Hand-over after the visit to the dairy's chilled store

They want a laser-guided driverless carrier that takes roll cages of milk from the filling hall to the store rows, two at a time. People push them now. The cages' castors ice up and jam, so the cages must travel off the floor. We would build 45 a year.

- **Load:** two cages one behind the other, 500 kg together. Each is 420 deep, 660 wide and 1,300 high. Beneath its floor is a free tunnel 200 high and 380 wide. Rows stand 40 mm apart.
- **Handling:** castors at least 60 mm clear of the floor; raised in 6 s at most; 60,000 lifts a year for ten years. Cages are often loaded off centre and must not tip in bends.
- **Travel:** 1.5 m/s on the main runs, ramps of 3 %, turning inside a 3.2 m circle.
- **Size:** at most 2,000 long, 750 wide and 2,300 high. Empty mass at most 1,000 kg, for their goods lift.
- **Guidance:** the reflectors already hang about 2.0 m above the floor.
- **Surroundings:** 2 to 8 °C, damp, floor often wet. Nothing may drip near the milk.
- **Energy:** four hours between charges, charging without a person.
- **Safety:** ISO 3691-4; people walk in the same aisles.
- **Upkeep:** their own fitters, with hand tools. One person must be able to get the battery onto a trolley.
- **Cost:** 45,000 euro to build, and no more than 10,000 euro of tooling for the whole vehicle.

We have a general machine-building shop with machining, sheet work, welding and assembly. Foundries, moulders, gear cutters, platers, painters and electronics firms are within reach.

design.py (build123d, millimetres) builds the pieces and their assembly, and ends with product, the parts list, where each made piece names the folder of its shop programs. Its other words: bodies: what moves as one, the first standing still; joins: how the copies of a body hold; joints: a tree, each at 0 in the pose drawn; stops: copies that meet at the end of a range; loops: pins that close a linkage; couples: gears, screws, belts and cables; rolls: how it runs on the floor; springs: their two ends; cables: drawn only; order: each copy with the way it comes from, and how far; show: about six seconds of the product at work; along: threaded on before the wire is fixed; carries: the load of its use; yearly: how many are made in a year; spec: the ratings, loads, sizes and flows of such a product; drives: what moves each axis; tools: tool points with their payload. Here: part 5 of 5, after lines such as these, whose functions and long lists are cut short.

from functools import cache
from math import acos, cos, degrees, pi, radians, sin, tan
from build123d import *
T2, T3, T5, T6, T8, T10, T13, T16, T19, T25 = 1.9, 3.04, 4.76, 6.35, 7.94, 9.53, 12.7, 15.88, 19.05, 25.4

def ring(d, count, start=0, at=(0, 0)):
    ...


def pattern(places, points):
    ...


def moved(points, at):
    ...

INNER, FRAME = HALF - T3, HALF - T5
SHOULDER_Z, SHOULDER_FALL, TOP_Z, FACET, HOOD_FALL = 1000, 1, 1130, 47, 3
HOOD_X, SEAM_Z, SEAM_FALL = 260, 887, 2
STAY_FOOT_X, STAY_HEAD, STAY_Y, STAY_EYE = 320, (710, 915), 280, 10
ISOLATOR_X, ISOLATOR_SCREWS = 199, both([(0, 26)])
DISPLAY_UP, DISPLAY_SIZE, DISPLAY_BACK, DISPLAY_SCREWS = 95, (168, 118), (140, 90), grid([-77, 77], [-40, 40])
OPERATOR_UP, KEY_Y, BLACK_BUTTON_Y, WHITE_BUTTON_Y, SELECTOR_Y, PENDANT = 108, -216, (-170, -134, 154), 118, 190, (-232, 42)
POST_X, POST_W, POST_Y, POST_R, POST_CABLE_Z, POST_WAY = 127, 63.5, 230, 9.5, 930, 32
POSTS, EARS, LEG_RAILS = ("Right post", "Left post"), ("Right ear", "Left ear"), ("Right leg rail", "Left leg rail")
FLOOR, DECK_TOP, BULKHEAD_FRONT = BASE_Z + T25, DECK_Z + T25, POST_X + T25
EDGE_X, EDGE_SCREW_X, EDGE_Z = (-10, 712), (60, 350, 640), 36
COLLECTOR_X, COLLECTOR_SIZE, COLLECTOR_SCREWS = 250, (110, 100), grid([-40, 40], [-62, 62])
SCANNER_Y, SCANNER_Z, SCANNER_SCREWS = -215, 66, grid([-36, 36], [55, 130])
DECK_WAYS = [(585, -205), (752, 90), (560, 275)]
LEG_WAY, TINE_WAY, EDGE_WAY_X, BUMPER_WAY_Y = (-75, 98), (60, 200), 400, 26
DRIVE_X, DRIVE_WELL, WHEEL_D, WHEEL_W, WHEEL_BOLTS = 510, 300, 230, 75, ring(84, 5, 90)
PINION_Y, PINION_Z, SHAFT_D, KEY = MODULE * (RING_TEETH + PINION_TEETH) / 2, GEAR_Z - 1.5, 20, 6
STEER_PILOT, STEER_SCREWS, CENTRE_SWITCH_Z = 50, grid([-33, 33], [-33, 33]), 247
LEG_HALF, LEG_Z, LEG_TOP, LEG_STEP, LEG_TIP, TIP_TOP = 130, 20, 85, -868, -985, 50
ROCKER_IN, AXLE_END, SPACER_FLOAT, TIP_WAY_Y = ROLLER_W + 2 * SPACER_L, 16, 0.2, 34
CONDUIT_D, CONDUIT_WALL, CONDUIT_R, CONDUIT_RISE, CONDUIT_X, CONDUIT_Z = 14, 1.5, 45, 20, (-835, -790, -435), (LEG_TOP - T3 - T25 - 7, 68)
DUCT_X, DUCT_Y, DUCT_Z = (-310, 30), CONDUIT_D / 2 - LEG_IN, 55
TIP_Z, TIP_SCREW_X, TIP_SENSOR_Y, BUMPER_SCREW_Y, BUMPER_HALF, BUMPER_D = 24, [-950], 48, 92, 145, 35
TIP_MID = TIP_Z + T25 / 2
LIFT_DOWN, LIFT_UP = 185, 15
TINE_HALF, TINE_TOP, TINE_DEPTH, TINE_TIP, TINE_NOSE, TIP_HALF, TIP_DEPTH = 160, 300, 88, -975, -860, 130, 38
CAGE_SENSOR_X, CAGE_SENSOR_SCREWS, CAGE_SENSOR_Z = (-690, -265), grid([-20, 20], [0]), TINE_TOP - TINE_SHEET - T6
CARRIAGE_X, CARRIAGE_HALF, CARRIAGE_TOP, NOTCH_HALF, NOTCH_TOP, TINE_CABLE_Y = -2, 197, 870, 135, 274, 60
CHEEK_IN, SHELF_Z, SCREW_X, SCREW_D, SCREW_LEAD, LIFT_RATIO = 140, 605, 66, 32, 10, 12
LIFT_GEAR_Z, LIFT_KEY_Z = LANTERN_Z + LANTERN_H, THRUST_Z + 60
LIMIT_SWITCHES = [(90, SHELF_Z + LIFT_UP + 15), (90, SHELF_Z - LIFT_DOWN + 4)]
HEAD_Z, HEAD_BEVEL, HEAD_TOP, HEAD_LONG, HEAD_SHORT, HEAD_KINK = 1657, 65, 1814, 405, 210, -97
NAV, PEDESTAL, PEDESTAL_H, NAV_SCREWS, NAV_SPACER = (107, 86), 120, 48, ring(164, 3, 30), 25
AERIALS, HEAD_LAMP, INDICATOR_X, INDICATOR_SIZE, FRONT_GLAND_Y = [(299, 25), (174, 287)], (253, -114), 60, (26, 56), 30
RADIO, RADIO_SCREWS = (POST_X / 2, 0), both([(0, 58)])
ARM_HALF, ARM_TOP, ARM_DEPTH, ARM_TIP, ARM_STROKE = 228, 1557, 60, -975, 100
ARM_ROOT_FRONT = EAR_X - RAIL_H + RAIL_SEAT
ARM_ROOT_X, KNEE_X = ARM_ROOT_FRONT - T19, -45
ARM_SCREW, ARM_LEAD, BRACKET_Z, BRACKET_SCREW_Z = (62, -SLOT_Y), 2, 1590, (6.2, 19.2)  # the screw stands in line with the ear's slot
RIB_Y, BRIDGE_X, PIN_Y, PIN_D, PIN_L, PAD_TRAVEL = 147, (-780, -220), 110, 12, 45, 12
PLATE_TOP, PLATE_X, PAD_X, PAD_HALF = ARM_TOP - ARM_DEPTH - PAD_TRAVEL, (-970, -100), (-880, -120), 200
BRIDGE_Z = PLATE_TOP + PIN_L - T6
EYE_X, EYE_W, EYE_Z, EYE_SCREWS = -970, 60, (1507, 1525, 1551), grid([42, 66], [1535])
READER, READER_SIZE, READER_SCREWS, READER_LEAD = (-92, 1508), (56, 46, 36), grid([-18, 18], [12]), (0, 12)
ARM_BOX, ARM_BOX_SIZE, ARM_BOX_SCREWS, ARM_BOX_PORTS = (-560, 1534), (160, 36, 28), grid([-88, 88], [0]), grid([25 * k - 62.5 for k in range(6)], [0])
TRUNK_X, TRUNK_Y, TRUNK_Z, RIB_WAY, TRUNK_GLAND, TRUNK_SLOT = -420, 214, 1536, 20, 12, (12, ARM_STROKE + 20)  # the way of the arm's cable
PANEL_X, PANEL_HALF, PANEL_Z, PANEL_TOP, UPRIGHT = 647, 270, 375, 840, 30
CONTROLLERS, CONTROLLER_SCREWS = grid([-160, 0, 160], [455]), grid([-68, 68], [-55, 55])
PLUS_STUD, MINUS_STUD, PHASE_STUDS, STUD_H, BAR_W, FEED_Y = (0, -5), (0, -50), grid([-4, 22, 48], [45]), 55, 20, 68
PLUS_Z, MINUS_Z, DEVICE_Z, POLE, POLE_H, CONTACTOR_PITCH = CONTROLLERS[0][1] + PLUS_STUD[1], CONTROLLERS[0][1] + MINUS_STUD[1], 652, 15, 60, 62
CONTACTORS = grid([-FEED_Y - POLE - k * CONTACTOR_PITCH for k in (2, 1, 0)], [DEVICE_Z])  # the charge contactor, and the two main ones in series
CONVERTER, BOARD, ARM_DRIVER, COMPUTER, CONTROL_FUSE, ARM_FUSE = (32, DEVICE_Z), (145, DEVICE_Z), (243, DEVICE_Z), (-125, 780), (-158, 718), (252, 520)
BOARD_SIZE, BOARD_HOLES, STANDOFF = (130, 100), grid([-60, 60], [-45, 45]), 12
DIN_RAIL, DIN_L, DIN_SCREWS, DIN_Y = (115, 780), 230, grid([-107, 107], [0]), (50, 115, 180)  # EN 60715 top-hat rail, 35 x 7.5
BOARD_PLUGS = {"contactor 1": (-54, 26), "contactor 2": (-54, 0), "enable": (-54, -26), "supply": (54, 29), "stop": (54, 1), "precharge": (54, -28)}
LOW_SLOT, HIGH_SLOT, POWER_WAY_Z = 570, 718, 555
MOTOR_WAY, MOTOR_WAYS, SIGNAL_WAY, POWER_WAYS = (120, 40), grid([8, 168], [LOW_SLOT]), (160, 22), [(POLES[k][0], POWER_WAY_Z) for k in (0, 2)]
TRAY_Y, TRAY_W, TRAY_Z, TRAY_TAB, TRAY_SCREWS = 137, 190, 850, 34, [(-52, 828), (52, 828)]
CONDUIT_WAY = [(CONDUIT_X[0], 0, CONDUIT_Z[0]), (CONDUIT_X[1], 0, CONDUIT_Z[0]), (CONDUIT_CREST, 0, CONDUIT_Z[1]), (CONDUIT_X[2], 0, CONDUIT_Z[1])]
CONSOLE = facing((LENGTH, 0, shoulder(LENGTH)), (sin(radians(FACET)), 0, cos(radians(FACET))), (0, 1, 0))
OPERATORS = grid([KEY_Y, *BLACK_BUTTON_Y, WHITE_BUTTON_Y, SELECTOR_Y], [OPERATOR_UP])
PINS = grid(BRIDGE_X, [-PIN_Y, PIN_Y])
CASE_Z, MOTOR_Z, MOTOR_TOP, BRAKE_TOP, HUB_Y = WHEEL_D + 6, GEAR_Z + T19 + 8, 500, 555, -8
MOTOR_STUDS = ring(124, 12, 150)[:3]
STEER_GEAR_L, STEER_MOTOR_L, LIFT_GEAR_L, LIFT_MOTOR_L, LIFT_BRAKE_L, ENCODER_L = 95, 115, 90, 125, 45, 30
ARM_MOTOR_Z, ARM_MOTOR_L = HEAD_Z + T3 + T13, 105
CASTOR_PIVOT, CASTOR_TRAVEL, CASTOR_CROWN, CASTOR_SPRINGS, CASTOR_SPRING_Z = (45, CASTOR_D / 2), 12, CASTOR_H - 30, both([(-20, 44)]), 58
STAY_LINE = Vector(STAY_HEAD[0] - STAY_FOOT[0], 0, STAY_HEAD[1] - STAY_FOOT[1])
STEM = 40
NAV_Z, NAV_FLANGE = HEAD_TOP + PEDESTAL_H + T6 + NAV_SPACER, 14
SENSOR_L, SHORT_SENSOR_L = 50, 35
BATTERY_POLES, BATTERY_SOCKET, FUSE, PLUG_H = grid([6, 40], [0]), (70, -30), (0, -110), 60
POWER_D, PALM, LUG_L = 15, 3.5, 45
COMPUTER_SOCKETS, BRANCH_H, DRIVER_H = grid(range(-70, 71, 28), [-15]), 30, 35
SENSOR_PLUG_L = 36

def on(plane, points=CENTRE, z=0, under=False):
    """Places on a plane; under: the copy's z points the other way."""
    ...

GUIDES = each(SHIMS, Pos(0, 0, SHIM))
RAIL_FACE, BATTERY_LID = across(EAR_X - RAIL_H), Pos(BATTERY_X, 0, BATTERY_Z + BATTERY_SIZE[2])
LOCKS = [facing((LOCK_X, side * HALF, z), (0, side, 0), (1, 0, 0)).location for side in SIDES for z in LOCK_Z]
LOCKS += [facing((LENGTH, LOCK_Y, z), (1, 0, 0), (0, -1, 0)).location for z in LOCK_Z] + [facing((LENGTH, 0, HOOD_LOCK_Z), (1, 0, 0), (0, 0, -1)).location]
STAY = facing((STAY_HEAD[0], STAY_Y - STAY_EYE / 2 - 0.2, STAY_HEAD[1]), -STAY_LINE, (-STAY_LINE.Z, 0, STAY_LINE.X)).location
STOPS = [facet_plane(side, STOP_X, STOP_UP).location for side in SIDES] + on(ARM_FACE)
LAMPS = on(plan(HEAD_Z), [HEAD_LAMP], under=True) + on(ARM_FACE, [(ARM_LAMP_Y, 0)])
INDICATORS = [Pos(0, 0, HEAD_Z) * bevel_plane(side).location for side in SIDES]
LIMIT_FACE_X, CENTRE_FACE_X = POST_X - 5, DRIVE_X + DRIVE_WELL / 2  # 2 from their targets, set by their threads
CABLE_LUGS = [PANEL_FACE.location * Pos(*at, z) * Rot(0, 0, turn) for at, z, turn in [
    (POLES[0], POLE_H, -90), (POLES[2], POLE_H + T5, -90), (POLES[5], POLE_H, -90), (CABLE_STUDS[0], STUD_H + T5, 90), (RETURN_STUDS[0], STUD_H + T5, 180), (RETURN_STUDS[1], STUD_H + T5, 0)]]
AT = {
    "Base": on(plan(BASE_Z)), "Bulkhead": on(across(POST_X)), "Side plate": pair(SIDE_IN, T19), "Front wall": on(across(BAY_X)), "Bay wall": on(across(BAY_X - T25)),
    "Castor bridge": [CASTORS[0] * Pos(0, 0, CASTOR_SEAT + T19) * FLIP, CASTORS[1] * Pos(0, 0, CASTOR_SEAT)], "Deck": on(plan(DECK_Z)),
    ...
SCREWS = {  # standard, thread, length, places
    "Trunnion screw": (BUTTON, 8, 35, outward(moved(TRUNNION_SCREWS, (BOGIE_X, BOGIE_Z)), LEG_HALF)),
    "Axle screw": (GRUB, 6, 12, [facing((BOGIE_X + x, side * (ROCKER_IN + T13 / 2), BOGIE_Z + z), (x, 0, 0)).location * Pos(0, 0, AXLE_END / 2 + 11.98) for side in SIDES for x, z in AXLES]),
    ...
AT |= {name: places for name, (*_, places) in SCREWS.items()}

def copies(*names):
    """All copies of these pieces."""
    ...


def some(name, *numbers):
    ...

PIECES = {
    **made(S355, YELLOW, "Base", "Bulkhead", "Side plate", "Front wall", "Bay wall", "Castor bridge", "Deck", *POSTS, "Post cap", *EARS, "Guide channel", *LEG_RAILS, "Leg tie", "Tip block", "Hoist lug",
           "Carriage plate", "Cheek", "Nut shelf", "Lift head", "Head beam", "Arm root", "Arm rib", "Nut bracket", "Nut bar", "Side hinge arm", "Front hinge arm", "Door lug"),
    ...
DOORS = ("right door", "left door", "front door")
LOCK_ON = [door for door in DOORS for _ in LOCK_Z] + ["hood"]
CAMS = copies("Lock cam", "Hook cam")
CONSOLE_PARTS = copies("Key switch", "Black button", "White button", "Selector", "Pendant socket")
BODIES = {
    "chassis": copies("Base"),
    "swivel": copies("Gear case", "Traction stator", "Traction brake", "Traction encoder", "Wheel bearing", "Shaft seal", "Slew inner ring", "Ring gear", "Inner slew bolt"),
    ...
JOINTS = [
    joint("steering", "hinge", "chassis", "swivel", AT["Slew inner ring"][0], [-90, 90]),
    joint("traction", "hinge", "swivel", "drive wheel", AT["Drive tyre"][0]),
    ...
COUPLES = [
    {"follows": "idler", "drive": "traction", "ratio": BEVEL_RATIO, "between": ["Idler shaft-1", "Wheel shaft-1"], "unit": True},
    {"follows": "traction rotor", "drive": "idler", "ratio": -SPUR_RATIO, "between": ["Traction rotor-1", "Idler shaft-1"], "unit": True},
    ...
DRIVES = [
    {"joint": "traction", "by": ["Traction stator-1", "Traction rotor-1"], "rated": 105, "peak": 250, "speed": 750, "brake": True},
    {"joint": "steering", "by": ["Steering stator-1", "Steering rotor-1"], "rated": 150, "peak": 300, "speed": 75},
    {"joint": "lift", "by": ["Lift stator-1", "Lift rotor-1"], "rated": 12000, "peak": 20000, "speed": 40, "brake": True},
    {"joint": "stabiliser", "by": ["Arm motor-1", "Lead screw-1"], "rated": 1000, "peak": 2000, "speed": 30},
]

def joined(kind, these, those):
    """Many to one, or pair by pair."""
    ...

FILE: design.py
JOINS = [
    *joined("weld", ("Bulkhead", *LEG_RAILS, "Side plate", "Front wall", "Bay wall", *POSTS, "Hoist lug"), "Base"), *joined("weld", "Hoist lug", POSTS),
    *joined("weld", (*LEG_RAILS, "Side plate", "Castor bridge", "Deck", *POSTS, "Side hinge arm", "Side rim"), "Bulkhead"),
    *joined("weld", "Castor bridge", "Side plate"), *joined("weld", ("Side plate", "Front wall", "Bay wall", "Upright", "Side wall", "Sill", "Front jamb", "Battery guide"), "Deck"),
    *joined("weld", ("Leg tie", "Tip block", "Rail conduit"), "Right leg rail"), *joined("weld", ("Leg tie", "Tip block"), "Left leg rail"), *joined("weld", "Leg tie", "Leg conduit"),
    *joined("weld", "Guide channel", POSTS), *joined("weld", "Post cap", POSTS), *joined("weld", EARS, POSTS),
    *joined("weld", some("Hinge pad", 1, 3), "Cowl"), *joined("weld", some("Hinge pad", 2, 4), "Hood"),
    *joined("weld", "Side rim", "Side wall"), *joined("weld", "Side jamb", "Side wall"), *joined("weld", "Side wall", ("Right column", "Left column")), *joined("weld", POSTS, ("Right column", "Left column")),
    *joined("weld", "Side wall", "Lintel"), *joined("weld", "Side wall", "Sill"), *joined("weld", "Side wall", "Cowl"), *joined("weld", "Side plate", "Nose"),
    *joined("weld", ("Lintel", "Hood keeper", "Front jamb"), "Front rim"), *joined("weld", "Front hinge arm", ["Side jamb-2"]), ["Rim boss-1", "Side rim-2", "weld"], ["Hood boss-1", "Hood-1", "weld"],
    *joined("weld", "Door lug", ("Right door", "Left door", "Front door")), *joined("press", "Hinge pin", ("Side hinge arm", "Front hinge arm")),
    *joined("glue", "Side gasket", "Side rim"), *joined("glue", "Front gasket", "Front rim"), *joined("glue", "Door gasket", ("Side jamb", "Front jamb")),
    *joined("weld", ("Cheek", "Nut shelf", "Nut bar"), "Carriage plate"), *joined("weld", "Cheek", "Nut shelf"), *joined("weld", ("Tine root", "Sensor seat"), "Tine"),
    *joined("weld", ("Head beam", "Head lug"), "Head tray"), *joined("weld", ("Head top", "Pedestal plate"), "Pedestal"),
    *joined("weld", ("Arm rib", "Arm root", "Tip housing", "Arm face"), "Arm tray"), *joined("weld", "Arm rib", "Arm root"), ["Tip housing-1", "Arm face-1", "weld"],
    *joined("weld", "Spring bridge", ["Arm rib-1"]), *joined("weld", "Spring bridge", ["Arm rib-2"]), ["Pad-1", "Pressure plate-1", "glue"],
    *joined("press", "Bogie bush", "Rocker"), *joined("press", "Roller outer ring", "Load roller"),
    *joined("press", "Clinch stud", some("Bus bar", 1, 1, 2)), *joined("press", "Battery plug", "Battery"), *joined("snap", some("Grommet", 3, 4) + copies("Edge trim"), "Panel"),
    *joined("snap", some("Grommet", 1, 2), POSTS), *joined("snap", "Small grommet", ["Arm rib-2"]), *joined("press", "Standoff", "Panel"), *joined("clamp", ("Safety controller", "Input module", "Terminal block"), "DIN rail"),
]

# ================================================================ Order of assembly
UP, DOWN, FRONT, REAR, LEFT, RIGHT = [0, 0, 1], [0, 0, -1], [1, 0, 0], [-1, 0, 0], [0, 1, 0], [0, -1, 0]


def put(these, way=None, travel=100, **more):
    these = copies(these) if isinstance(these, str) and these in AT else [these] if isinstance(these, str) else these
    return {"put": these, **({"from": way, "travel": travel} if way else {}), **more}


def axially(name, *numbers, travel=None, sign=1):
    """Each copy comes along its own axis; those that point the same way go in one step."""
    steps = {}
    for k in numbers or range(1, len(AT[name]) + 1):
        steps.setdefault(tuple(round(sign * v, 6) + 0.0 for v in Plane(AT[name][k - 1]).z_dir), []).append(f"{name}-{k}")
    return [put(these, list(way), travel or SCREWS[name][2] + 5) for way, these in steps.items()]


def sideways(name, travel=100):
    return [put(f"{name}-1", RIGHT, travel), put(f"{name}-2", LEFT, travel)]


def group(name, *steps):
    return {"group": name, "steps": list(steps)}


def fit_lock(k):
    return [put([f"Lock housing-{k}", f"Lock insert-{k}"], list(Plane(LOCKS[k - 1]).z_dir), 35), *axially("Lock ring", k, travel=30)]


def fit_cam(k):
    way, across_door = Plane(LOCKS[k - 1]).z_dir, Plane(LOCKS[k - 1]).x_dir
    out = [[0, 0, -150]] if LOCK_ON[k - 1] == "hood" else [list(-25 * across_door), [0, 0, 750]]
    return [put(copy, path=[list(-12 * way), *out]) for copy in (CAMS[k - 1], f"Cam screw-{k}")]


def fit_roller(k):
    return group(f"roller {k}", put(f"Load roller-{k}"), *(put([f"Roller outer ring-{n}", f"Roller inner ring-{n}"], way, 25) for n, way in ((2 * k - 1, RIGHT), (2 * k, LEFT))))


WHEEL_DRIVE_PARTS = copies("Gear case", "Wheel shaft", "Idler shaft", "Traction rotor", "Traction stator", "Traction brake", "Traction encoder", "Wheel bearing", "Shaft seal")
TO_WELL, TO_PINION = [[DRIVE_X - COLLECTOR_X, 0, 0], [0, 0, -160]], [[0, 0, -90], [0, -62, 0], [0, 0, -220]]
STAY_WAY = [[0, -150, 0], [-STAY_HEAD[0] - 60, 0, 0]]
ORDER = [
    # chassis weldment
    *(group(f"post {k}", put(POSTS[k - 1]), put(f"Guide channel-{k}", way), put(f"Post cap-{k}", UP), put(EARS[k - 1], way)) for k, way in ((1, LEFT), (2, RIGHT))),
    group("mast", put("Bulkhead"), put("@post 1", REAR, 200), put("@post 2", REAR, 200)),  # welded first; both ears are then milled and drilled in one set-up
    group("ties", put("Leg conduit"), put("Leg tie-2", FRONT, 90), put("Leg tie-1", UP)),
    put("Base"), put("@mast", UP), *sideways("Hoist lug"), put(copies(*LEG_RAILS), UP), put("Tip block", UP), *axially("Tip screw"), put("@ties", UP), put("Rail conduit", UP),
    *sideways("Side plate"), put("Castor bridge", UP, 200), put("Bay wall", UP), put("Front wall", UP), put("Deck", UP),
    put("Upright", UP), put("Battery guide", UP), put(some("Side hinge arm", 1, 2), RIGHT), put(some("Side hinge arm", 3, 4), LEFT),
    group("right wall", put("Side wall-1"), put("Side rim-1", LEFT), put("Side jamb-1", LEFT)), put("@right wall", RIGHT),
    group("left wall", put("Side wall-2"), put("Side rim-2", RIGHT), put("Side jamb-2", RIGHT), put("Front hinge arm", RIGHT), put("Rim boss", RIGHT)), put("@left wall", LEFT),
    put("Right column", RIGHT), put("Left column", LEFT), put("Front jamb", FRONT), put("Front rim", UP), put("Hood keeper", UP), put("Sill", FRONT), put("Lintel", FRONT), put("Nose", FRONT),
    group("cowl", put("Cowl"), put(some("Hinge pad", 1, 3), DOWN)), put("@cowl", UP),
    # leg, castors and low sensors
    *map(fit_roller, (1, 2, 3, 4)),
    group("bogie", put("Rocker-1"), put("Bogie bush-1", RIGHT, 20), put("Axle", LEFT, 30), put(some("Roller spacer", 1, 5), LEFT, 230), put("@roller 1", LEFT, 230), put("@roller 3", LEFT, 230),
          put(some("Roller spacer", 2, 6), LEFT, 140), put(some("Roller spacer", 3, 7), LEFT, 130), put("@roller 2", LEFT, 130), put("@roller 4", LEFT, 130), put(some("Roller spacer", 4, 8), LEFT, 40),
          put("Rocker-2", LEFT, 30), put("Bogie bush-2", LEFT, 20), *axially("Axle screw"), *sideways("Trunnion", 25)),
    put("@bogie", DOWN), *axially("Trunnion screw"), put("Leg cover", UP), *axially("Leg cover screw"),
    put("Tip sensor", REAR, 60), put(some("Sensor nut", 4, 5), path=[[30, 0, 0], [0, 0, 80]]), put("Bumper", REAR), *axially("Bumper screw", travel=55),
    *(step for k in (1, 2) for step in (*(put(f"Castor shim-{n}", DOWN, 200) for n in (2 * k, 2 * k - 1)),
                                        put([f"Castor {part}-{k}" for part in ("plate", "fork", "arm", "wheel")] + some("Castor spring", 2 * k - 1, 2 * k), DOWN, 200))), *axially("Castor screw"),
    put(copies("Collector", "Collector shoe"), path=[[0, 0, 35], *TO_WELL]), put("Collector screw", path=[[0, 0, 45], *TO_WELL]),
    put(copies("Safety scanner", "Scanner optics"), DOWN, 220), put("Scanner screw", path=[[-45, 0, 0], [-95, -SCANNER_Y, 0], [0, 0, -220]]),
    put("Proximity switch-3", REAR, 70), put("Sensor nut-3", FRONT, 20),
    # drive and steering
    group("steering gear", put(copies("Steering gearhead", "Steering shaft", "Steering stator", "Steering rotor", "Steering encoder")), put("Key-1", RIGHT, 20)),
    put("@steering gear", UP), *axially("Steering screw"),
    group("drive", put(WHEEL_DRIVE_PARTS), put("Ring gear", UP, 340), put(copies("Slew inner ring", "Slew outer ring"), UP, 320), *axially("Inner slew bolt"),
          put(copies("Wheel centre", "Drive tyre"), LEFT, 90), *axially("Wheel bolt")),
    put("@drive", DOWN, 620), *axially("Outer slew bolt"), *(put(name, path=TO_PINION) for name in ("Pinion", "Pinion washer", "Pinion screw")),
    # carriage and lift
    group("tine", put("Tine"), put("Tine root", FRONT), put("Sensor seat", DOWN), put("Cage sensor", DOWN), *axially("Cage sensor screw")),
    group("lift nut", put(copies("Ball screw", "Ball nut")), put("Nut plate", UP, 260), *axially("Ball nut screw"), put("Spherical washer", UP, 240), put("Conical seat", UP, 240)),
    group("carriage", put("Carriage plate"), put("Cheek", FRONT), put("Nut shelf", FRONT, 150), put("Nut bar", FRONT, 30), put("Heel bar", REAR), *axially("Heel screw"), *axially("Guide shim", travel=10),
          *(put([f"Guide stub-{k + 1}", f"Guide roller-{k + 1}"], list(Plane(at).z_dir), 30) for k, at in enumerate(GUIDES)), *axially("Stub washer", travel=10, sign=-1), *axially("Stub screw"),
          put("@lift nut", DOWN, 260), put("Nut pin washer", UP, 20), put("Nut pin", UP, 70)),
    put(some("Buffer", 1, 2), UP, 20), put("@carriage", path=[[0, 0, 500], [-200, 0, 0]]), put("@tine", REAR), *axially("Tine bolt"),
    group("lift head", put("Lift head"), put(some("Buffer", 3, 4), DOWN, 20)), put("@lift head", path=[[0, 0, 170], [-200, 0, 0]]), *axially("Lift head bolt"), put("Thrust housing", UP),
    *(put([f"Thrust inner ring-{k}", f"Thrust outer ring-{k}"], UP) for k in (1, 2)), put("Lock nut", UP, 60), put("Key-2", FRONT, 20), put("Lantern", UP, 60),
    put(copies("Lift gearhead", "Lift hollow shaft", "Lift stator", "Lift rotor", "Lift brake", "Lift encoder"), UP), *axially("Cartridge bolt"),
    put(some("Proximity switch", 1, 2), FRONT, 50), put(some("Sensor nut", 1, 2), FRONT, 30),
    # arm and head
    group("pad", put("Pressure plate"), put("Pad", DOWN)),
    group("arm", put("Arm tray"), put("Arm root", FRONT), put("Arm rib", DOWN), put("Spring bridge", DOWN), put("Tip housing", UP), put("Arm face", REAR),
          *axially("Stop button", 3, travel=50), *axially("Lamp", travel=50), *axially("Ring nut", 10, 12, travel=45),
          put(copies("Arm scanner", "Arm optics"), REAR), *axially("Arm scanner screw"), put("Label reader", FRONT), *axially("Reader screw"),
          put("Junction box", DOWN), *axially("Junction box screw"), *axially("Sensor plug", travel=20), put("Pad switch", DOWN, 60), put(some("Sensor nut", 6, 7), DOWN, 40),
          *axially("Small gland", travel=20), *axially("Small grommet", travel=15), put("Pad pin", UP, 110), put("Pad spring", DOWN, 70), put("@pad", DOWN), put("Pad nut", DOWN, 25),
          *(put([f"Profile rail-{k}"] + some("Rail block", 2 * k - 1, 2 * k), FRONT) for k in (1, 2)),
          put(some("Rail screw", 1, 2, 5, 6), FRONT, 40, aside={block: [0, 0, ARM_STROKE] for block in copies("Rail block")}), *axially("Rail screw", 3, 4, 7, 8)),
    put("@arm", REAR), *axially("Block screw"), put("Nut bracket", FRONT), *axially("Bracket screw"),
    group("head", put("Head tray"), put("Head beam", UP, 200), put("Head lug", UP), put("Beacon base", DOWN, 50), put("Beacon lens", DOWN, 10), *axially("Indicator", travel=50), *axially("Ring nut", 11, 13, 14, travel=45),
          put("Radio", path=[[0, 0, 10], [40, 0, 0], [0, 0, 200]]), *axially("Radio screw")),
    put("@head", UP), *axially("Head bolt"), put(copies("Arm motor", "Lead screw", "Lead nut"), UP, 350), *axially("Arm motor screw"), put("Lead nut screw", path=[[0, 0, -45], [0, 40, 0], [150, 0, 0]]),
    group("head top", put("Head top"), put("Pedestal", UP), put("Pedestal plate", UP), *axially("Gland", travel=20), put("Aerial", UP, 30)),
    put("@head top", UP), *axially("Head top screw"), put("Lid frame", UP), put("Lid", UP), *axially("Lid screw"),
    put("Scanner spacer", UP), put(copies("Navigation scanner", "Navigation window"), UP), *axially("Navigation screw"),
    # electrics
    put(some("Grommet", 1, 2), FRONT, 15), put("Isolator", DOWN, 60), *axially("Isolator screw"), put("Isolator knob", UP, 30), *axially("Stop button", 1, 2, travel=50), *axially("Ring nut", 8, 9, travel=45),
    put("Cable tray", path=[[0, 0, -20], [640, 0, 0]]), *axially("Tray screw", 1, 2, 3, 4),
    put("Runner", path=[[0, 0, 12], [0, -640, 0]]), *axially("Runner screw"), group("battery", put("Battery"), put("Fuse", UP), *axially("Fuse screw")),
    put(some("Battery stop", 2, 4), path=[[0, 0, 20], [0, 100, 0]]), *axially("Battery bolt", 2, 4), put("@battery", RIGHT, 640),
    put(some("Battery stop", 1, 3), path=[[0, 0, 20], [0, -100, 0]]), *axially("Battery bolt", 1, 3), put("Battery plug", UP, 400),
    *(group(name, put(f"Bus bar-{k}"), put(some("Clinch stud", *studs), REAR, 25)) for name, k, studs in (("plus bar", 1, [1, 2]), ("minus bar", 2, [3]))),
    group("panel", put("Panel"), put("Standoff", REAR, 20), put(some("Grommet", 3, 4) + copies("Edge trim"), FRONT, 15),
          put(copies("Motor controller", "Contactor", "Converter", "Computer", "Arm driver", "Branch fuse"), FRONT), *axially("Device screw"),
          put("@plus bar", FRONT), put("@minus bar", FRONT), put("Link bar", FRONT), *axially("Bus screw"), put("Cable lug", FRONT), *axially("Lug screw"), put("Lug nut", FRONT, 20),
          put("DIN rail", FRONT), *axially("DIN screw"), *(put(name, LEFT, DIN_L + 20) for name in ("Safety controller", "Input module", "Terminal block")), put("Relay board", FRONT), *axially("Board screw")),
    put("@panel", FRONT, 160), *axially("Panel screw"), put("Guard spacer", FRONT), put(copies("Bus guard", "Contactor guard"), FRONT), *axially("Guard screw"),
    put(some("Tray screw", 5, 6), path=[[-150, 0, 0], [0, -400, 0]]), put(some("Tray screw", 7, 8), path=[[-150, 0, 0], [0, 400, 0]]),
    # covers
    put("Wear strip", REAR), *axially("Strip screw"), group("load cover", put("Load cover"), put("Mast top", FRONT), *axially("Mast top screw"), put("Mast top nut", FRONT, 15)),
    put("Right skirt", RIGHT), put("Left skirt", LEFT), *axially("Skirt screw"), *axially("Rear skirt screw"), put("Right safety edge", RIGHT), put("Left safety edge", LEFT), *axially("Edge screw", travel=35),
    *(step for k, way in enumerate((RIGHT, LEFT, FRONT)) for step in (
        put(f"Door gasket-{k + 1}", way, 20),
        group(DOORS[k], put(f"{DOORS[k].capitalize()}-1"), put(some("Door lug", 2 * k + 1, 2 * k + 2), [-v for v in way], 30), *fit_lock(2 * k + 1), *fit_lock(2 * k + 2)), put(f"@{DOORS[k]}", way),
        put(some("Hinge pin", 2 * k + 1, 2 * k + 2), path=[[0, 0, 14], [0, 20 if k == 0 else -20, 0], [-70 if k == 2 else 280, 0, 0], [0, 0, 800]]), *fit_cam(2 * k + 1), *fit_cam(2 * k + 2))),
    put(copies("Side gasket", "Front gasket"), UP),
    group("hood", put("Hood"), put("Hood boss", RIGHT), put(some("Hinge pad", 2, 4), DOWN), put(copies("Display", "Screen"), list(CONSOLE.z_dir), 50), *axially("Display screw"),
          put(CONSOLE_PARTS, list(CONSOLE.z_dir), 50), *axially("Ring nut", *range(1, 8), travel=45), *fit_lock(7), *fit_cam(7)),
    put(copies("Stay barrel", "Stay rod"), RIGHT, 20), *axially("Stay washer", 1, travel=10), *axially("Stay screw", 1),
    put("@hood", path=[[0, 14, 0], [0, 0, 200]]),
    put("Stay washer-2", path=STAY_WAY), put("Stay screw-2", path=STAY_WAY),  # a fitter does this, and the doors' pins and cams, with hood and doors open
    *(put([f"Fixed leaf-{k}", f"Moving leaf-{k}"], UP, 30) for k in (1, 2)), *axially("Cowl hinge screw"), *axially("Hood hinge screw"),
    put("Cover spacer", REAR), put("@load cover", REAR, 180), *axially("Cover screw"),
]


# ================================================================ Cables
def cable(d, finish, *way):
    """Straight runs between the corners, bent at four diameters, power cables at three. A body's name starts the stretch that is tied to it; between two stretches hangs a free loop."""
    stretches, through = [], []
    for item in way if isinstance(way[0], str) else ("chassis", *way):
        stretches.append((item, [])) if isinstance(item, str) else stretches[-1][1].append(Vector(item))
    for body, points in stretches:
        runs = [(b - a).normalized() for a, b in zip(points, points[1:])]
        stations = [(points[0], runs[0])]
        for corner, before, after in zip(points[1:], runs, runs[1:]):
            reach = (3 if d == POWER_D else 4) * d * tan(radians(before.get_angle(after)) / 2)
            stations += [(corner - before * reach, before), (corner + after * reach, after)]
        stations.append((points[-1], runs[-1]))
        through += [[body, list(p), list(run)] for k, (p, run) in enumerate(stations) if not k or (p - stations[k - 1][0]).length > 0.5]
    return {"d": d, "finish": finish, "through": through}


RED, DARK, SIGNAL, ORANGE = "red rubber", "black rubber", "grey rubber", "orange rubber"
FACE_X, DROP_X, PHASE_D, ROUND_Y = PANEL_X + T6, 746, 9, PANEL_HALF + 14
LUG_X, BAR_X, SOCKET_X, DRIVER_X = FACE_X + STUD_H, FACE_X + STUD_H + T5 / 2, FACE_X + 60, FACE_X + DRIVER_H
(LIFT_Y, STUD_Z), (TRACTION_Y, _), (STEER_Y, _) = pattern(CONTROLLERS, [(0, PHASE_STUDS[0][1])])
CHARGE_LUG, BATTERY_LUG, OUT_LUG, FEED_LUG, BATTERY_RETURN, CHARGE_RETURN = (tuple((lug * Pos(LUG_L, 0, POWER_D / 2 + 0.2)).position) for lug in CABLE_LUGS)
PLUS_POLE, MINUS_POLE, MANAGER = (tuple((BATTERY_LID * Pos(*at, z)).position) for at, z in zip((*BATTERY_POLES, BATTERY_SOCKET), (PLUG_H, PLUG_H, 16)))
PORTS = [(FACE_X + 55, y, z) for y, z in moved(COMPUTER_SOCKETS, COMPUTER)]
PLUGS = {name: (PANEL_X + STANDOFF + 13.6, BOARD[0] + u, BOARD[1] + v) for name, (u, v) in BOARD_PLUGS.items()}
RAIL_TOP, RAIL_FOOT, TERMINAL_X, LAID = DIN_RAIL[1] + 40, DIN_RAIL[1] - 40, FACE_X + 22, TRAY_Z + 4.5
ISOLATOR_Z, COLLECTOR_Z, CHARGE_RUN_Z, COIL_RUN_Z, ARM_RUN_Z, RISER_Y = TOP_Z - T3 - 95, FLOOR + 55, 235, 700, ARM_BOX[1], -185


def beside(point, x=0, y=0, z=0):
    return tuple(Vector(point) + Vector(x, y, z))


def to_module(y, start=230):
    """Along the tray and down into the top terminals of a module on the rail."""
    return [(start, y, LAID), (TERMINAL_X, y, LAID), (TERMINAL_X, y, RAIL_TOP)]


def to_port(k, start=230):
    """Along the tray, over the computer and into one of its sockets."""
    _, y, z = PORTS[k]
    return [(start, y, LAID), (DROP_X, y, LAID), (DROP_X, y, z), PORTS[k]]


def under_module(x, y):
    """From behind the panel through its upper slot, and up into the bottom terminals of a module."""
    return [(x, y, HIGH_SLOT), (TERMINAL_X, y, HIGH_SLOT), (TERMINAL_X, y, RAIL_FOOT)]


def riser(lane, start, y):
    """Along the drive bay from x = start, up through the deck, and to a module."""
    x, z = DECK_WAYS[0][0] - 15 + 6 * lane, 290 - 6 * lane
    return [(start, RISER_Y, z), (x, RISER_Y, z), (x, RISER_Y, HIGH_SLOT), *under_module(x, y)]


def down_post(side, x, y, start, z=0):
    """From the head, down inside a post and out of its front."""
    x, y = POST_X / 2 + x, side * POST_Y + y
    return [(x, y, start), (x, y, POST_CABLE_Z + z), (185, y, POST_CABLE_Z + z)]


def to_phase(k, y, d):
    """Through the panel's lower slot and down to a phase stud of the controller at y."""
    y += PHASE_STUDS[k][0]
    return [(PANEL_X - 25, y, LOW_SLOT), (LUG_X + d / 2, y, LOW_SLOT), (LUG_X + d / 2, y, STUD_Z)]


def to_socket(y, dy, z=LOW_SLOT):
    """Through the lower slot into a controller's signal socket."""
    y += dy - 36
    return [(PANEL_X - 25, y, z), (DROP_X, y, z), (DROP_X, y, STUD_Z), (SOCKET_X, y, STUD_Z)]


def link(d, finish, a, b, x=0, z=0):
    """A short loop between two terminals that face the same way."""
    far = lambda p: (x or p[0], p[1], z or p[2])
    return cable(d, finish, a, far(a), far(b), b)


def stem(place, depth=0, aside=0):
    """The contacts behind an operator."""
    return tuple((place * Pos(aside, 0, -STEM - depth)).position)


def along_leg(k):
    """Three leads side by side in the two conduits, and on through the bulkhead."""
    y, z = ring(4.8, 3, 210)[(0, 2, 1)[k]]
    way = [(CONDUIT_X[0] - 10, 0, CONDUIT_Z[0]), *CONDUIT_WAY[1:3], (CONDUIT_X[2] + 20, 0, CONDUIT_Z[1]), (DUCT_X[0] - 20, DUCT_Y, DUCT_Z), (DUCT_X[1] + 12, DUCT_Y, DUCT_Z), (POST_X - 20, *LEG_WAY)]
    return [*(beside(p, y=y, z=z) for p in way), (172 + 6 * k, LEG_WAY[0] + y, LEG_WAY[1] + z), (172 + 6 * k, LEG_WAY[0] + y, 235)]


def from_tine(k, x):
    y, z = TINE_CABLE_Y - 5 + 10 * k, CAGE_SENSOR_Z - 5
    return ["carriage", (x + 28, 0, z), (x + 50, 0, z), (x + 110, y, z), (10, y, z), "chassis", (POST_X - 8, TINE_WAY[0] + 6 * k, TINE_WAY[1]), (200 + 6 * k, TINE_WAY[0] + 6 * k, TINE_WAY[1])]


def in_arm(k, *start):
    """To one of the junction box's plugs: the first four leads come from the tip, the last two from the root."""
    x, tail = ARM_BOX[0] + ARM_BOX_PORTS[k][0], RIB_Y - ARM_BOX_SIZE[2] - SENSOR_PLUG_L
    y = tail - 18 - 7 * (k if k < 4 else 5 - k)
    return cable(3.5, SIGNAL, "arm", *start, (ARM_BOX[0] + (-110 if k < 4 else 110), y, ARM_RUN_Z), (x, y, ARM_RUN_Z), (x, tail, ARM_RUN_Z))


def from_pad_switch(x, way):
    """It leaves along the switch's axis, and bends under the tray."""
    tail, crest = PLATE_TOP + PAD_TRAVEL + 1 + SHORT_SENSOR_L, ARM_TOP - T3 - 4
    return [(x, 0, tail), (x, 0, crest), (x + 40 * way, 20, crest)]


def from_coil(k, *end):
    """From the top of a contactor, along the panel."""
    x, y = FACE_X + 42 - 6 * k, CONTACTORS[k][0]
    return cable(4, SIGNAL, (x, y, DEVICE_Z + 30), (x, y, COIL_RUN_Z), *end)


DESK = sorted(on(CONSOLE, [*OPERATORS, PENDANT]), key=lambda at: at.position.Y)
SCREEN = on(CONSOLE, [(-50, DISPLAY_UP)], 2)[0]
NAV_PLUG, RADIO_TOP, HEAD_RUN_Z = (NAV[0], NAV[1] + 105, NAV_Z + 30), ARM_MOTOR_Z + 32, HEAD_Z + 88

LIFT_SOCKET, LIFT_TOP = (SCREW_X, -54, LIFT_GEAR_Z + LIFT_GEAR_L + LIFT_MOTOR_L - 20), LIFT_GEAR_Z + LIFT_GEAR_L + LIFT_MOTOR_L + LIFT_BRAKE_L + ENCODER_L + 10
STEER_TOP, TIP_TAIL = DECK_TOP + STEER_GEAR_L + STEER_MOTOR_L, LEG_TIP - 8 + SENSOR_L
CORES = ring(7.4, 3, 90)

# Supply rails
#   Battery rail, 24 V 200 A, 70 mm2: cells, 200 A fuse in the battery's lid, plug, isolator; the charge contactor joins the floor collector to it when docked.
#   Drive rail, 24 V 200 A: through two main contactors in series to the plus bus bar; the minus bar returns to battery and collector, round the panel's edges.
#     The controllers hold their sum to 200 A. Before the contactors close, the board charges the rail through 15 ohm, for 2 s.
#   Control rail, 24 V 16 A: battery rail, 25 A fuse, converter, fused terminal block, and on to computer, safety controller, input module and relay board.
#   No rail is tied to the frame. Signal leads are multicore: each carries its supply, its return and its signals.
# Motors, brakes and encoders
#   Traction, 150 A peak: middle controller, three cores of 25 mm2; brake and encoder on its signal socket; free loops over the steering axis.
#   Steering, 30 A peak: left controller, three cores of 4 mm2; encoder on its signal socket.
#   Lift, 60 A peak: right controller, three cores of 10 mm2; brake and encoder on its signal socket. It runs only with the arm at its top switch.
#   Stabiliser, 7 A rated: drive rail, 25 A fuse, arm driver, which limits it to 14 A (2000 N); motor, encoder and end switches by two cables up the left post.
#     Either pad switch trips after 3 mm, at 140 N at the most; above the height of a cage, that sends the arm back up.
# Sensors and stop circuit
#   Computer: navigation scanner and radio (right post), display, battery management, and the CAN line through controllers and arm driver to the input module.
#   Safety controller: three stop buttons, safety scanner, both edges, bumper, centre switch, the arm's trunk (stop button, scanner, pad switches, reader, lamp),
#     and the second outputs of the traction and steering encoders: it picks the scanner's field by speed and angle, and holds travel load first to 0.1 m/s.
#   Each of its two outputs holds force-guided relays on the board, and so one main contactor and one safe-torque-off input of all four drives (the enable line).
#     The brakes take their plus from that line, through both channels; the controllers only switch their returns. Any stop drops everything.
#     The relays' and contactors' mirror contacts form one loop, which must close before each start: a welded contact keeps the vehicle standing.
#   Input module: lift switches, cage and tip sensors, console, head lamp and indicators; its outputs work the collector's stroke and the charge contactor.
CABLES = [
    # battery and charging
    cable(POWER_D, RED, PLUS_POLE, (PLUS_POLE[0], 0, 900), (ISOLATOR_X, -20, 900), (ISOLATOR_X, -20, ISOLATOR_Z)),
    cable(POWER_D, RED, (ISOLATOR_X, 20, ISOLATOR_Z), (ISOLATOR_X, 20, 970), (480, 20, 970), (480, 20, 800), (480, POWER_WAYS[1][0], 800), (480, *POWER_WAYS[1]), (BATTERY_LUG[0], *POWER_WAYS[1]), BATTERY_LUG),
    cable(POWER_D, RED, OUT_LUG, FEED_LUG),
    cable(POWER_D, DARK, MINUS_POLE, (MINUS_POLE[0], 0, 900), (425, 0, 900), (425, 0, 780), (425, -ROUND_Y, 780), (425, -ROUND_Y, MINUS_Z), (BATTERY_RETURN[0], -ROUND_Y, MINUS_Z), BATTERY_RETURN),
    cable(POWER_D, RED, (COLLECTOR_X + 30, -25, COLLECTOR_Z), (COLLECTOR_X + 30, -25, CHARGE_RUN_Z), (COLLECTOR_X + 30, POWER_WAYS[0][0], CHARGE_RUN_Z), (DECK_WAYS[0][0], POWER_WAYS[0][0], CHARGE_RUN_Z),
          (DECK_WAYS[0][0], *POWER_WAYS[0]), (CHARGE_LUG[0], *POWER_WAYS[0]), CHARGE_LUG),
    cable(POWER_D, DARK, (COLLECTOR_X + 30, 25, COLLECTOR_Z), (COLLECTOR_X + 30, 25, CHARGE_RUN_Z), (COLLECTOR_X + 30, ROUND_Y, CHARGE_RUN_Z), (DECK_WAYS[2][0], ROUND_Y, CHARGE_RUN_Z),
          (DECK_WAYS[2][0], ROUND_Y, MINUS_Z), (CHARGE_RETURN[0], ROUND_Y, MINUS_Z), CHARGE_RETURN),
    # control rail, precharge and the arm driver's supply
    cable(5, RED, (FACE_X + POLE_H + T5 / 2, CONTROL_FUSE[0] - 18, DEVICE_Z + BAR_W / 2), (FACE_X + POLE_H + T5 / 2, CONTROL_FUSE[0] - 18, CONTROL_FUSE[1]), (FACE_X + BRANCH_H, CONTROL_FUSE[0] - 18, CONTROL_FUSE[1])),
    cable(5, RED, (FACE_X + BRANCH_H, CONTROL_FUSE[0] + 18, CONTROL_FUSE[1]), (FACE_X + 54, CONTROL_FUSE[0] + 18, CONTROL_FUSE[1]), (FACE_X + 54, -27, CONTROL_FUSE[1]), (FACE_X + 54, -27, 680),
          (FACE_X + 28, -27, 650), (FACE_X + 28, CONVERTER[0] - 38, 650)),
    *(cable(5, DARK, (BAR_X, y, MINUS_Z + BAR_W / 2), (BAR_X, y, MINUS_Z + 21), (FACE_X + 25, y, PLUS_Z - 5), *end) for y, end in [
        (FEED_Y + 10, [(FACE_X + 25, FEED_Y + 10, 570), (FACE_X + 25, CONVERTER[0] + 30, 600), (FACE_X + 25, CONVERTER[0] + 30, DEVICE_Z - 38)]),
        (FEED_Y + 18, [(FACE_X + 25, FEED_Y + 18, 535), (FACE_X + 25, ARM_DRIVER[0] - 17, 535), (FACE_X + 25, ARM_DRIVER[0] - 17, DEVICE_Z - 50)])]),
    cable(5, RED, (BAR_X, STEER_Y + 14, PLUS_Z), (BAR_X, STEER_Y + 55, PLUS_Z), (BAR_X, ARM_FUSE[0], ARM_FUSE[1] - 18), (FACE_X + BRANCH_H, ARM_FUSE[0], ARM_FUSE[1] - 18)),
    link(5, RED, (FACE_X + BRANCH_H, ARM_FUSE[0], ARM_FUSE[1] + 18), (DRIVER_X, ARM_FUSE[0], DEVICE_Z - 40), x=FACE_X + 58),
    cable(3, RED, (FACE_X + 30, CONVERTER[0] - 38, 630), (FACE_X + 30, -20, 630), (FACE_X + 62, -20, 604), (FACE_X + 62, PLUGS["precharge"][1], 604), (FACE_X + 40, *beside(PLUGS["precharge"], z=2.5)[1:]), beside(PLUGS["precharge"], z=2.5)),
    cable(3, RED, beside(PLUGS["precharge"], z=-2.5), (FACE_X + 34, *beside(PLUGS["precharge"], z=-2.5)[1:]), (BAR_X, PLUGS["precharge"][1], 596), (BAR_X, FEED_Y + 10, 596), (BAR_X, FEED_Y + 10, PLUS_Z + BAR_W / 2)),
    link(5, SIGNAL, (FACE_X + 40, CONVERTER[0] + 34, DEVICE_Z + 30), (FACE_X + 50, DIN_Y[2] - 15, DIN_RAIL[1] - 18), x=742),
    link(4, SIGNAL, (FACE_X + 50, DIN_Y[2] + 10, DIN_RAIL[1] - 20), PLUGS["supply"], x=730),
    *(link(4, SIGNAL, (FACE_X + 50, DIN_Y[2], DIN_RAIL[1] + z), (FACE_X + depth, y, DIN_RAIL[1] + z), x=758) for depth, y, z in [(85, DIN_Y[0], 19), (70, DIN_Y[1], 12)]),
    link(4, SIGNAL, (FACE_X + 50, 200, DIN_RAIL[1] - 15), PORTS[2], x=770),
    # traction
    *(cable(PHASE_D, ORANGE, "swivel", (DRIVE_X + x, y, MOTOR_TOP + 20), (DRIVE_X + x, y, 640), "chassis", *to_phase(2 - k, TRACTION_Y, PHASE_D)) for k, (x, y) in enumerate(MOTOR_STUDS)),
    cable(4, SIGNAL, "swivel", (DRIVE_X - 40, 0, BRAKE_TOP + 10), (DRIVE_X - 40, 0, 680), "chassis", *to_socket(TRACTION_Y, 12)),
    cable(5, SIGNAL, "swivel", (DRIVE_X - 19, 0, BRAKE_TOP + ENCODER_L + 10), (DRIVE_X - 19, 0, 662), "chassis", *to_socket(TRACTION_Y, 3)),
    cable(5, SIGNAL, "swivel", (DRIVE_X + 19, 0, BRAKE_TOP + ENCODER_L + 10), (DRIVE_X + 19, 0, 650), "chassis", *under_module(PANEL_X - 25, 24)),
    # steering
    *(cable(5, ORANGE, (DRIVE_X + 49, PINION_Y + y, STEER_TOP - 20 + z), (DRIVE_X + 70, PINION_Y + y, STEER_TOP - 20 + z), *to_phase(k, STEER_Y, 5)) for k, (y, z) in zip((1, 0, 2), CORES)),
    cable(5, SIGNAL, (DRIVE_X + 19, PINION_Y, STEER_TOP + ENCODER_L + 10), (DRIVE_X + 19, PINION_Y, 632), (575, PINION_Y, 632), *to_socket(STEER_Y, 10)),
    cable(5, SIGNAL, (DRIVE_X - 19, PINION_Y, STEER_TOP + ENCODER_L + 10), (DRIVE_X - 19, PINION_Y, 690), (550, 50, HIGH_SLOT), *under_module(610, 50)[1:]),
    # lift
    *(cable(6, ORANGE, beside(LIFT_SOCKET, x=x, z=z), beside(LIFT_SOCKET, x=x, y=-50 - 7 * k, z=z), (185, -104 - 7 * k, LIFT_SOCKET[2] + z), (290, LIFT_Y + PHASE_STUDS[2 - k][0] + 10, LAID),
            (DROP_X + 8, LIFT_Y + PHASE_STUDS[2 - k][0] + 10, LAID), (DROP_X + 8, LIFT_Y + PHASE_STUDS[2 - k][0] + 10, 570), (LUG_X + 3, LIFT_Y + PHASE_STUDS[2 - k][0], 530), (LUG_X + 3, LIFT_Y + PHASE_STUDS[2 - k][0], STUD_Z))
      for k, (x, z) in zip((1, 2, 0), CORES)),
    *(cable(d, SIGNAL, *start, (185, -140 - 7 * k, start[-1][2]), (290, y, LAID), (DROP_X, y, LAID), (DROP_X, y, STUD_Z), (SOCKET_X, y, STUD_Z)) for k, (d, y, start) in enumerate([
        (4, LIFT_Y - 24, [(SCREW_X, -39, LIFT_TOP - 62), (SCREW_X, -140, LIFT_TOP - 62)]),
        (5, LIFT_Y - 48, [(SCREW_X + 19, 0, LIFT_TOP), (SCREW_X + 19, 0, LIFT_TOP + 22), (SCREW_X + 19, -147, LIFT_TOP + 22)])])),
    *(cable(4, SIGNAL, (LIMIT_FACE_X + SENSOR_L, y, z), (190, y, z), (190, 32 - 14 * k, z + 30), (190, 32 - 14 * k, 885), *to_module(98 - 8 * k, 270)) for k, (y, z) in enumerate(LIMIT_SWITCHES)),
    # CAN line
    cable(4, SIGNAL, MANAGER, beside(MANAGER, z=95), (400, PORTS[4][1], MANAGER[2] + 95), *to_port(4, 450)),
    cable(4, SIGNAL, PORTS[3], (736, *PORTS[3][1:]), (764, PORTS[3][1], 730), (764, LIFT_Y - 36, STUD_Z + 4), (SOCKET_X, LIFT_Y - 36, STUD_Z + 4)),
    *(link(4, SIGNAL, (SOCKET_X, a - 30, STUD_Z - 5), (SOCKET_X, b - 50, STUD_Z - 5), x=759) for a, b in ((LIFT_Y, TRACTION_Y), (TRACTION_Y, STEER_Y))),
    link(4, SIGNAL, (SOCKET_X, STEER_Y - 36, STUD_Z - 5), (DRIVER_X, ARM_DRIVER[0] + 15, DEVICE_Z - 15), x=759),
    link(4, SIGNAL, (DRIVER_X, ARM_DRIVER[0] + 15, DEVICE_Z + 15), (FACE_X + 70, DIN_Y[1] + 20, DIN_RAIL[1] - 5), x=756),
    link(4, SIGNAL, (FACE_X + 70, DIN_Y[1] - 15, DIN_RAIL[1]), (FACE_X + 85, DIN_Y[0], DIN_RAIL[1]), x=758),
    # stop circuit: safety controller to board, board to each main contactor, and the enable line through all four drives
    link(4, SIGNAL, (FACE_X + 85, DIN_Y[0] - 15, DIN_RAIL[1] - 5), PLUGS["stop"], x=764),
    from_coil(0, (FACE_X + 42, DIN_Y[1], COIL_RUN_Z), (FACE_X + 42, DIN_Y[1], RAIL_FOOT)),
    *(from_coil(k, (FACE_X + 42 - 6 * k, PLUGS[name][1] - 27 + 6 * k, COIL_RUN_Z), (FACE_X + 42, *PLUGS[name][1:]), PLUGS[name]) for k, name in ((1, "contactor 1"), (2, "contactor 2"))),
    link(4, SIGNAL, beside(PLUGS["enable"], z=4), (DRIVER_X, ARM_DRIVER[0] - 10, DEVICE_Z - 22), x=736),
    link(4, SIGNAL, beside(PLUGS["enable"], z=-4), (SOCKET_X, STEER_Y - 40, STUD_Z + 5), x=740),
    *(link(4, SIGNAL, (SOCKET_X, a - 50, STUD_Z + 5), (SOCKET_X, b - 41, STUD_Z + 5), x=770) for a, b in ((STEER_Y, TRACTION_Y), (TRACTION_Y, LIFT_Y))),
    # head
    cable(7, ORANGE, NAV_PLUG, beside(NAV_PLUG, y=65), (NAV[0], NAV_PLUG[1] + 65, HEAD_TOP + PEDESTAL_H / 2), (*NAV, HEAD_TOP + PEDESTAL_H / 2), (*NAV, HEAD_RUN_Z), (NAV[0], -185, HEAD_RUN_Z), *down_post(-1, 0, -4, HEAD_RUN_Z), *to_port(0, 260)),
    cable(6, ORANGE, (NAV[0] + 52, NAV[1] - 44, NAV_Z - 8), (NAV[0] + 115, NAV[1] - 44, NAV_Z - 8), (NAV[0] + 115, NAV[1] - 25, NAV_Z + 30), (NAV[0] + 115, NAV[1] + 15, NAV_Z + 30),
          (NAV[0] + 115, NAV[1] + FRONT_GLAND_Y, HEAD_TOP + PEDESTAL_H / 2),
          (NAV[0], NAV[1] + FRONT_GLAND_Y, HEAD_TOP + PEDESTAL_H / 2), (NAV[0], NAV[1] + 12, HEAD_TOP - 5), (NAV[0], NAV[1] + 12, HEAD_RUN_Z + 25), *down_post(1, -7, -5, HEAD_RUN_Z + 25, 0), *to_module(DIN_Y[2], 280)),  # the scanner's supply
    cable(6, SIGNAL, (RADIO[0] + 25, RADIO[1] - 35, RADIO_TOP), (RADIO[0] + 25, RADIO[1] - 35, HEAD_RUN_Z - 15), (100, -190, HEAD_RUN_Z - 15), *down_post(-1, 0, 4, HEAD_RUN_Z - 15), *to_port(1, 260)),
    *(cable(3, DARK, (x, y, HEAD_TOP - 16), (x, y, HEAD_RUN_Z + 15), (x, socket, HEAD_RUN_Z + 15), (RADIO[0] + 25, socket, HEAD_RUN_Z + 15), (RADIO[0] + 25, socket, RADIO_TOP))
      for (x, y), socket in zip(AERIALS, (RADIO[1] - 15, RADIO[1] + 35))),
    cable(4, SIGNAL, stem(LAMPS[0]), stem(LAMPS[0], 32), (245, 125, HEAD_Z + STEM + 32), *down_post(1, 8, -4, HEAD_Z + STEM + 32, 5), *to_module(138, 280)),
    *(cable(4, SIGNAL, stem(at), stem(at, 22), (106, side * POST_Y + y, HEAD_RUN_Z - 5), (106, side * POST_Y + y, HEAD_RUN_Z + 40), *down_post(side, 7, y, HEAD_RUN_Z + 40, z), *end) for side, at, y, z, end in [
        (-1, INDICATORS[0], 0, 8, [(255, -180, 1002), (255, 106, 1002), *to_module(106, 330)]), (1, INDICATORS[1], 8, 4, to_module(114, 300))]),
    *(cable(d, finish, (ARM_SCREW[0] + x, ARM_SCREW[1] + 32, ARM_MOTOR_Z + ARM_MOTOR_L - 15), *down_post(1, ARM_SCREW[0] + x - POST_X / 2, y, ARM_MOTOR_Z + ARM_MOTOR_L - 15, z), *end) for d, finish, x, y, z, end in [
        (6, ORANGE, -3, 6, -3, [(270, 227, LAID), (DROP_X, 227, LAID), (DROP_X, 227, DEVICE_Z + 40), (DRIVER_X, 227, DEVICE_Z + 40)]),
        (4, SIGNAL, 3, 2, 6, [(280, 221, LAID), (DROP_X, 221, LAID), (DROP_X, 221, DEVICE_Z + 25), (DRIVER_X, 221, DEVICE_Z + 25)])]),
    # stabiliser arm
    *(in_arm(k, stem(at), stem(at, 22), (ARM_TIP + STEM + 22, at.position.Y, ARM_RUN_Z), (-845, 65 - 7 * k, ARM_RUN_Z)) for k, at in enumerate((LAMPS[1], STOPS[2]))),
    in_arm(2, (EYE_X + 75, -100, ARM_RUN_Z), (EYE_X + 125, -100, ARM_RUN_Z), (EYE_X + 145, 51, ARM_RUN_Z)),
    in_arm(3, *from_pad_switch(BRIDGE_X[0], 1)), in_arm(4, *from_pad_switch(BRIDGE_X[1], -1)),
    in_arm(5, (ARM_ROOT_FRONT, *moved([READER_LEAD], READER)[0]), (ARM_ROOT_X - 30, *moved([READER_LEAD], READER)[0]), (-160, 65, ARM_RUN_Z)),
    cable(6, DARK, "arm", (ARM_BOX[0] + ARM_BOX_SIZE[0] / 2, RIB_Y - 24, TRUNK_Z), (TRUNK_X, RIB_Y - 24, TRUNK_Z), (TRUNK_X, TRUNK_Y, TRUNK_Z), (32, TRUNK_Y, TRUNK_Z), (32, TRUNK_Y, 840),
          "chassis", *down_post(1, 34, -5, 840 - ARM_STROKE / 2, -5), *to_module(75, 280)),  # its loop hangs inside the left post
    # stop buttons and console
    cable(4, SIGNAL, stem(STOPS[0]), stem(STOPS[0], 30), (245, -180, 992), (245, 50, 992), *to_module(50, 330)),
    cable(4, SIGNAL, stem(STOPS[1]), stem(STOPS[1], 30), (260, 58, 940), *to_module(58, 330)),
    *(cable(2.2, SIGNAL, "hood", stem(a, 0, 6 * (k > 0)), stem(a, 32, 6 * (k > 0)), stem(b, 32, -3), stem(b, 0, -3)) for k, (a, b) in enumerate(zip(DESK, DESK[1:]))),
    *(cable(6, SIGNAL, "hood", start, bend, (560, y, 1095), (HOOD_X + 55, y, 1112), (HOOD_X + 64, y, 1078), "chassis", (138, y, 1117), (110, y, 1117), (110, y, 1060), *end) for y, start, bend, end in [
        (130, stem(DESK[-1], 0, 6), stem(DESK[-1], 40, 6), to_module(130, 300)), (PORTS[5][1], stem(SCREEN), stem(SCREEN, 40), to_port(5, 300))]),
    # leg, tine, edges and low sensors
    *(cable(4, SIGNAL, *start, *along_leg(k), *riser(lane, 172 + 6 * k, y)) for k, (lane, y, start) in enumerate([
        (0, 130, [(TIP_TAIL, -TIP_SENSOR_Y, TIP_MID), (TIP_TAIL + 12, -TIP_SENSOR_Y, TIP_MID), (TIP_TAIL + 40, -TIP_WAY_Y, TIP_MID), (LEG_STEP, -TIP_WAY_Y, TIP_MID)]),
        (5, 70, [(LEG_TIP, BUMPER_WAY_Y, TIP_MID), (TIP_TAIL + 12, BUMPER_WAY_Y, TIP_MID), (TIP_TAIL + 40, TIP_WAY_Y - 2.5, TIP_MID), (LEG_STEP, TIP_WAY_Y - 2.5, TIP_MID)]),
        (1, 120, [(TIP_TAIL, TIP_SENSOR_Y, TIP_MID), (TIP_TAIL + 12, TIP_SENSOR_Y, TIP_MID), (TIP_TAIL + 40, TIP_WAY_Y + 2.5, TIP_MID), (LEG_STEP, TIP_WAY_Y + 2.5, TIP_MID)])])),
    *(cable(4, SIGNAL, *from_tine(k, x), *riser(2 + k, 200 + 6 * k, 110 - 10 * k)) for k, x in enumerate(CAGE_SENSOR_X[::-1])),
    cable(4, SIGNAL, (EDGE_WAY_X, -FRAME, EDGE_Z), (EDGE_WAY_X, 30 - FRAME, EDGE_Z), (EDGE_WAY_X, 30 - FRAME, 120), *riser(6, EDGE_WAY_X, 40)),
    cable(4, SIGNAL, (COLLECTOR_X - 25, 0, FLOOR + 40), (COLLECTOR_X - 25, 0, 200), *riser(4, COLLECTOR_X - 25, 90)),
    cable(4, SIGNAL, (EDGE_WAY_X, FRAME, EDGE_Z), (EDGE_WAY_X, FRAME - 30, EDGE_Z), (EDGE_WAY_X, FRAME - 30, 120), (DECK_WAYS[2][0], DECK_WAYS[2][1] - 10, 120), (DECK_WAYS[2][0], DECK_WAYS[2][1] - 10, 680), (620, 60, 680), *under_module(620, 60)),
    *(cable(5 - k, SIGNAL, *start, (DECK_WAYS[1][0], y, start[-1][2]), (DECK_WAYS[1][0], y, 690), (FACE_X + 50, y - 55, 712), (FACE_X + 50, y - 55, RAIL_FOOT)) for k, (y, start) in enumerate([
        (84, [(DECK_WAYS[1][0], SCANNER_Y, SCANNER_Z + 152), (DECK_WAYS[1][0], SCANNER_Y, 290)]),
        (96, [(CENTRE_FACE_X + SENSOR_L, 0, CENTRE_SWITCH_Z), (DECK_WAYS[1][0], 0, CENTRE_SWITCH_Z)])])),
]

PAYLOAD, LOAD_X = 500, -480  # two full cages
product = {
    "name": "Laser-guided roll-cage carrier",
    "yearly": 45,
    "pieces": PIECES,
    "bodies": BODIES,
    "joins": JOINS,
    "joints": JOINTS,
    "couples": COUPLES,
    "drives": DRIVES,
    "stops": [{"joint": "lift", "at": -LIFT_DOWN, "between": ["Cheek-1", "Buffer-1"]}, {"joint": "lift", "at": LIFT_UP, "between": ["Cheek-1", "Buffer-3"]},
              {"joint": "pad", "at": 0, "between": ["Pad pin-1", "Spring bridge-1"]}, {"joint": "pad", "at": PAD_TRAVEL, "between": ["Pressure plate-1", "Arm tray-1"]},
              *({"joint": f"castor arm {k}", "at": 0, "between": [f"Castor arm-{k}", f"Castor fork-{k}"]} for k in (1, 2))],
    "loops": [{"between": ["strut rod", "chassis"], "at": list((STAY * Pos(0, 0, STAY_LINE.length)).position), "axis": LEFT}],
    "springs": [{"copy": f"Pad spring-{k + 1}", "from": ["pad", [x, y, PLATE_TOP]], "to": ["arm", [x, y, BRIDGE_Z]]} for k, (x, y) in enumerate(PINS)]
    + [{"copy": f"Castor spring-{k + 1}", "from": [f"castor arm {k // 2 + 1}", list(at.position)], "to": [f"castor {k // 2 + 1}", [at.position.X, at.position.Y, CASTOR_CROWN]]} for k, at in enumerate(AT["Castor spring"])],
    "rolls": {"along": FRONT, "driven_by": "traction",
              "wheels": [["traction", "Drive tyre-1"], *([f"roller {k}", f"Load roller-{k}"] for k in (1, 2, 3, 4)), *([f"castor wheel {k}", f"Castor wheel-{k}"] for k in (1, 2))]},
    "tools": [{"on": "Tine-1", "at": [LOAD_X, 0, TINE_TOP], "payload_kg": PAYLOAD}],
    "carries": [{"on": ["Tine-1"], "newtons": round(PAYLOAD * 9.81)}],
    "cables": CABLES,
    "order": ORDER,
    "show": [
        {"move": {"lift": -LIFT_DOWN}, "seconds": 1},
        {"move": {"traction": -400}, "seconds": 1.3},
        {"move": {"lift": 0}, "seconds": 1},
        {"move": {"stabiliser": -70}, "seconds": 0.7},
        {"move": {"traction": 0}, "seconds": 1.3},
        {"move": {"steering": 90}, "seconds": 0.7},
        {"move": {"steering": 0, "stabiliser": 0}, "seconds": 0.7},
    ],
    "spec": {"size": [1800, 676, 2054], "grams": 900000, "volts": 24, "watts": 2900, "hot": {"Battery-1": 35},
             "work": [{"drive": "lift", "by": "motor", "out": "lift", "travel": LIFT_DOWN + LIFT_UP, "newtons": round(PAYLOAD * 9.81), "rated": DRIVES[2]["rated"]}]},
}
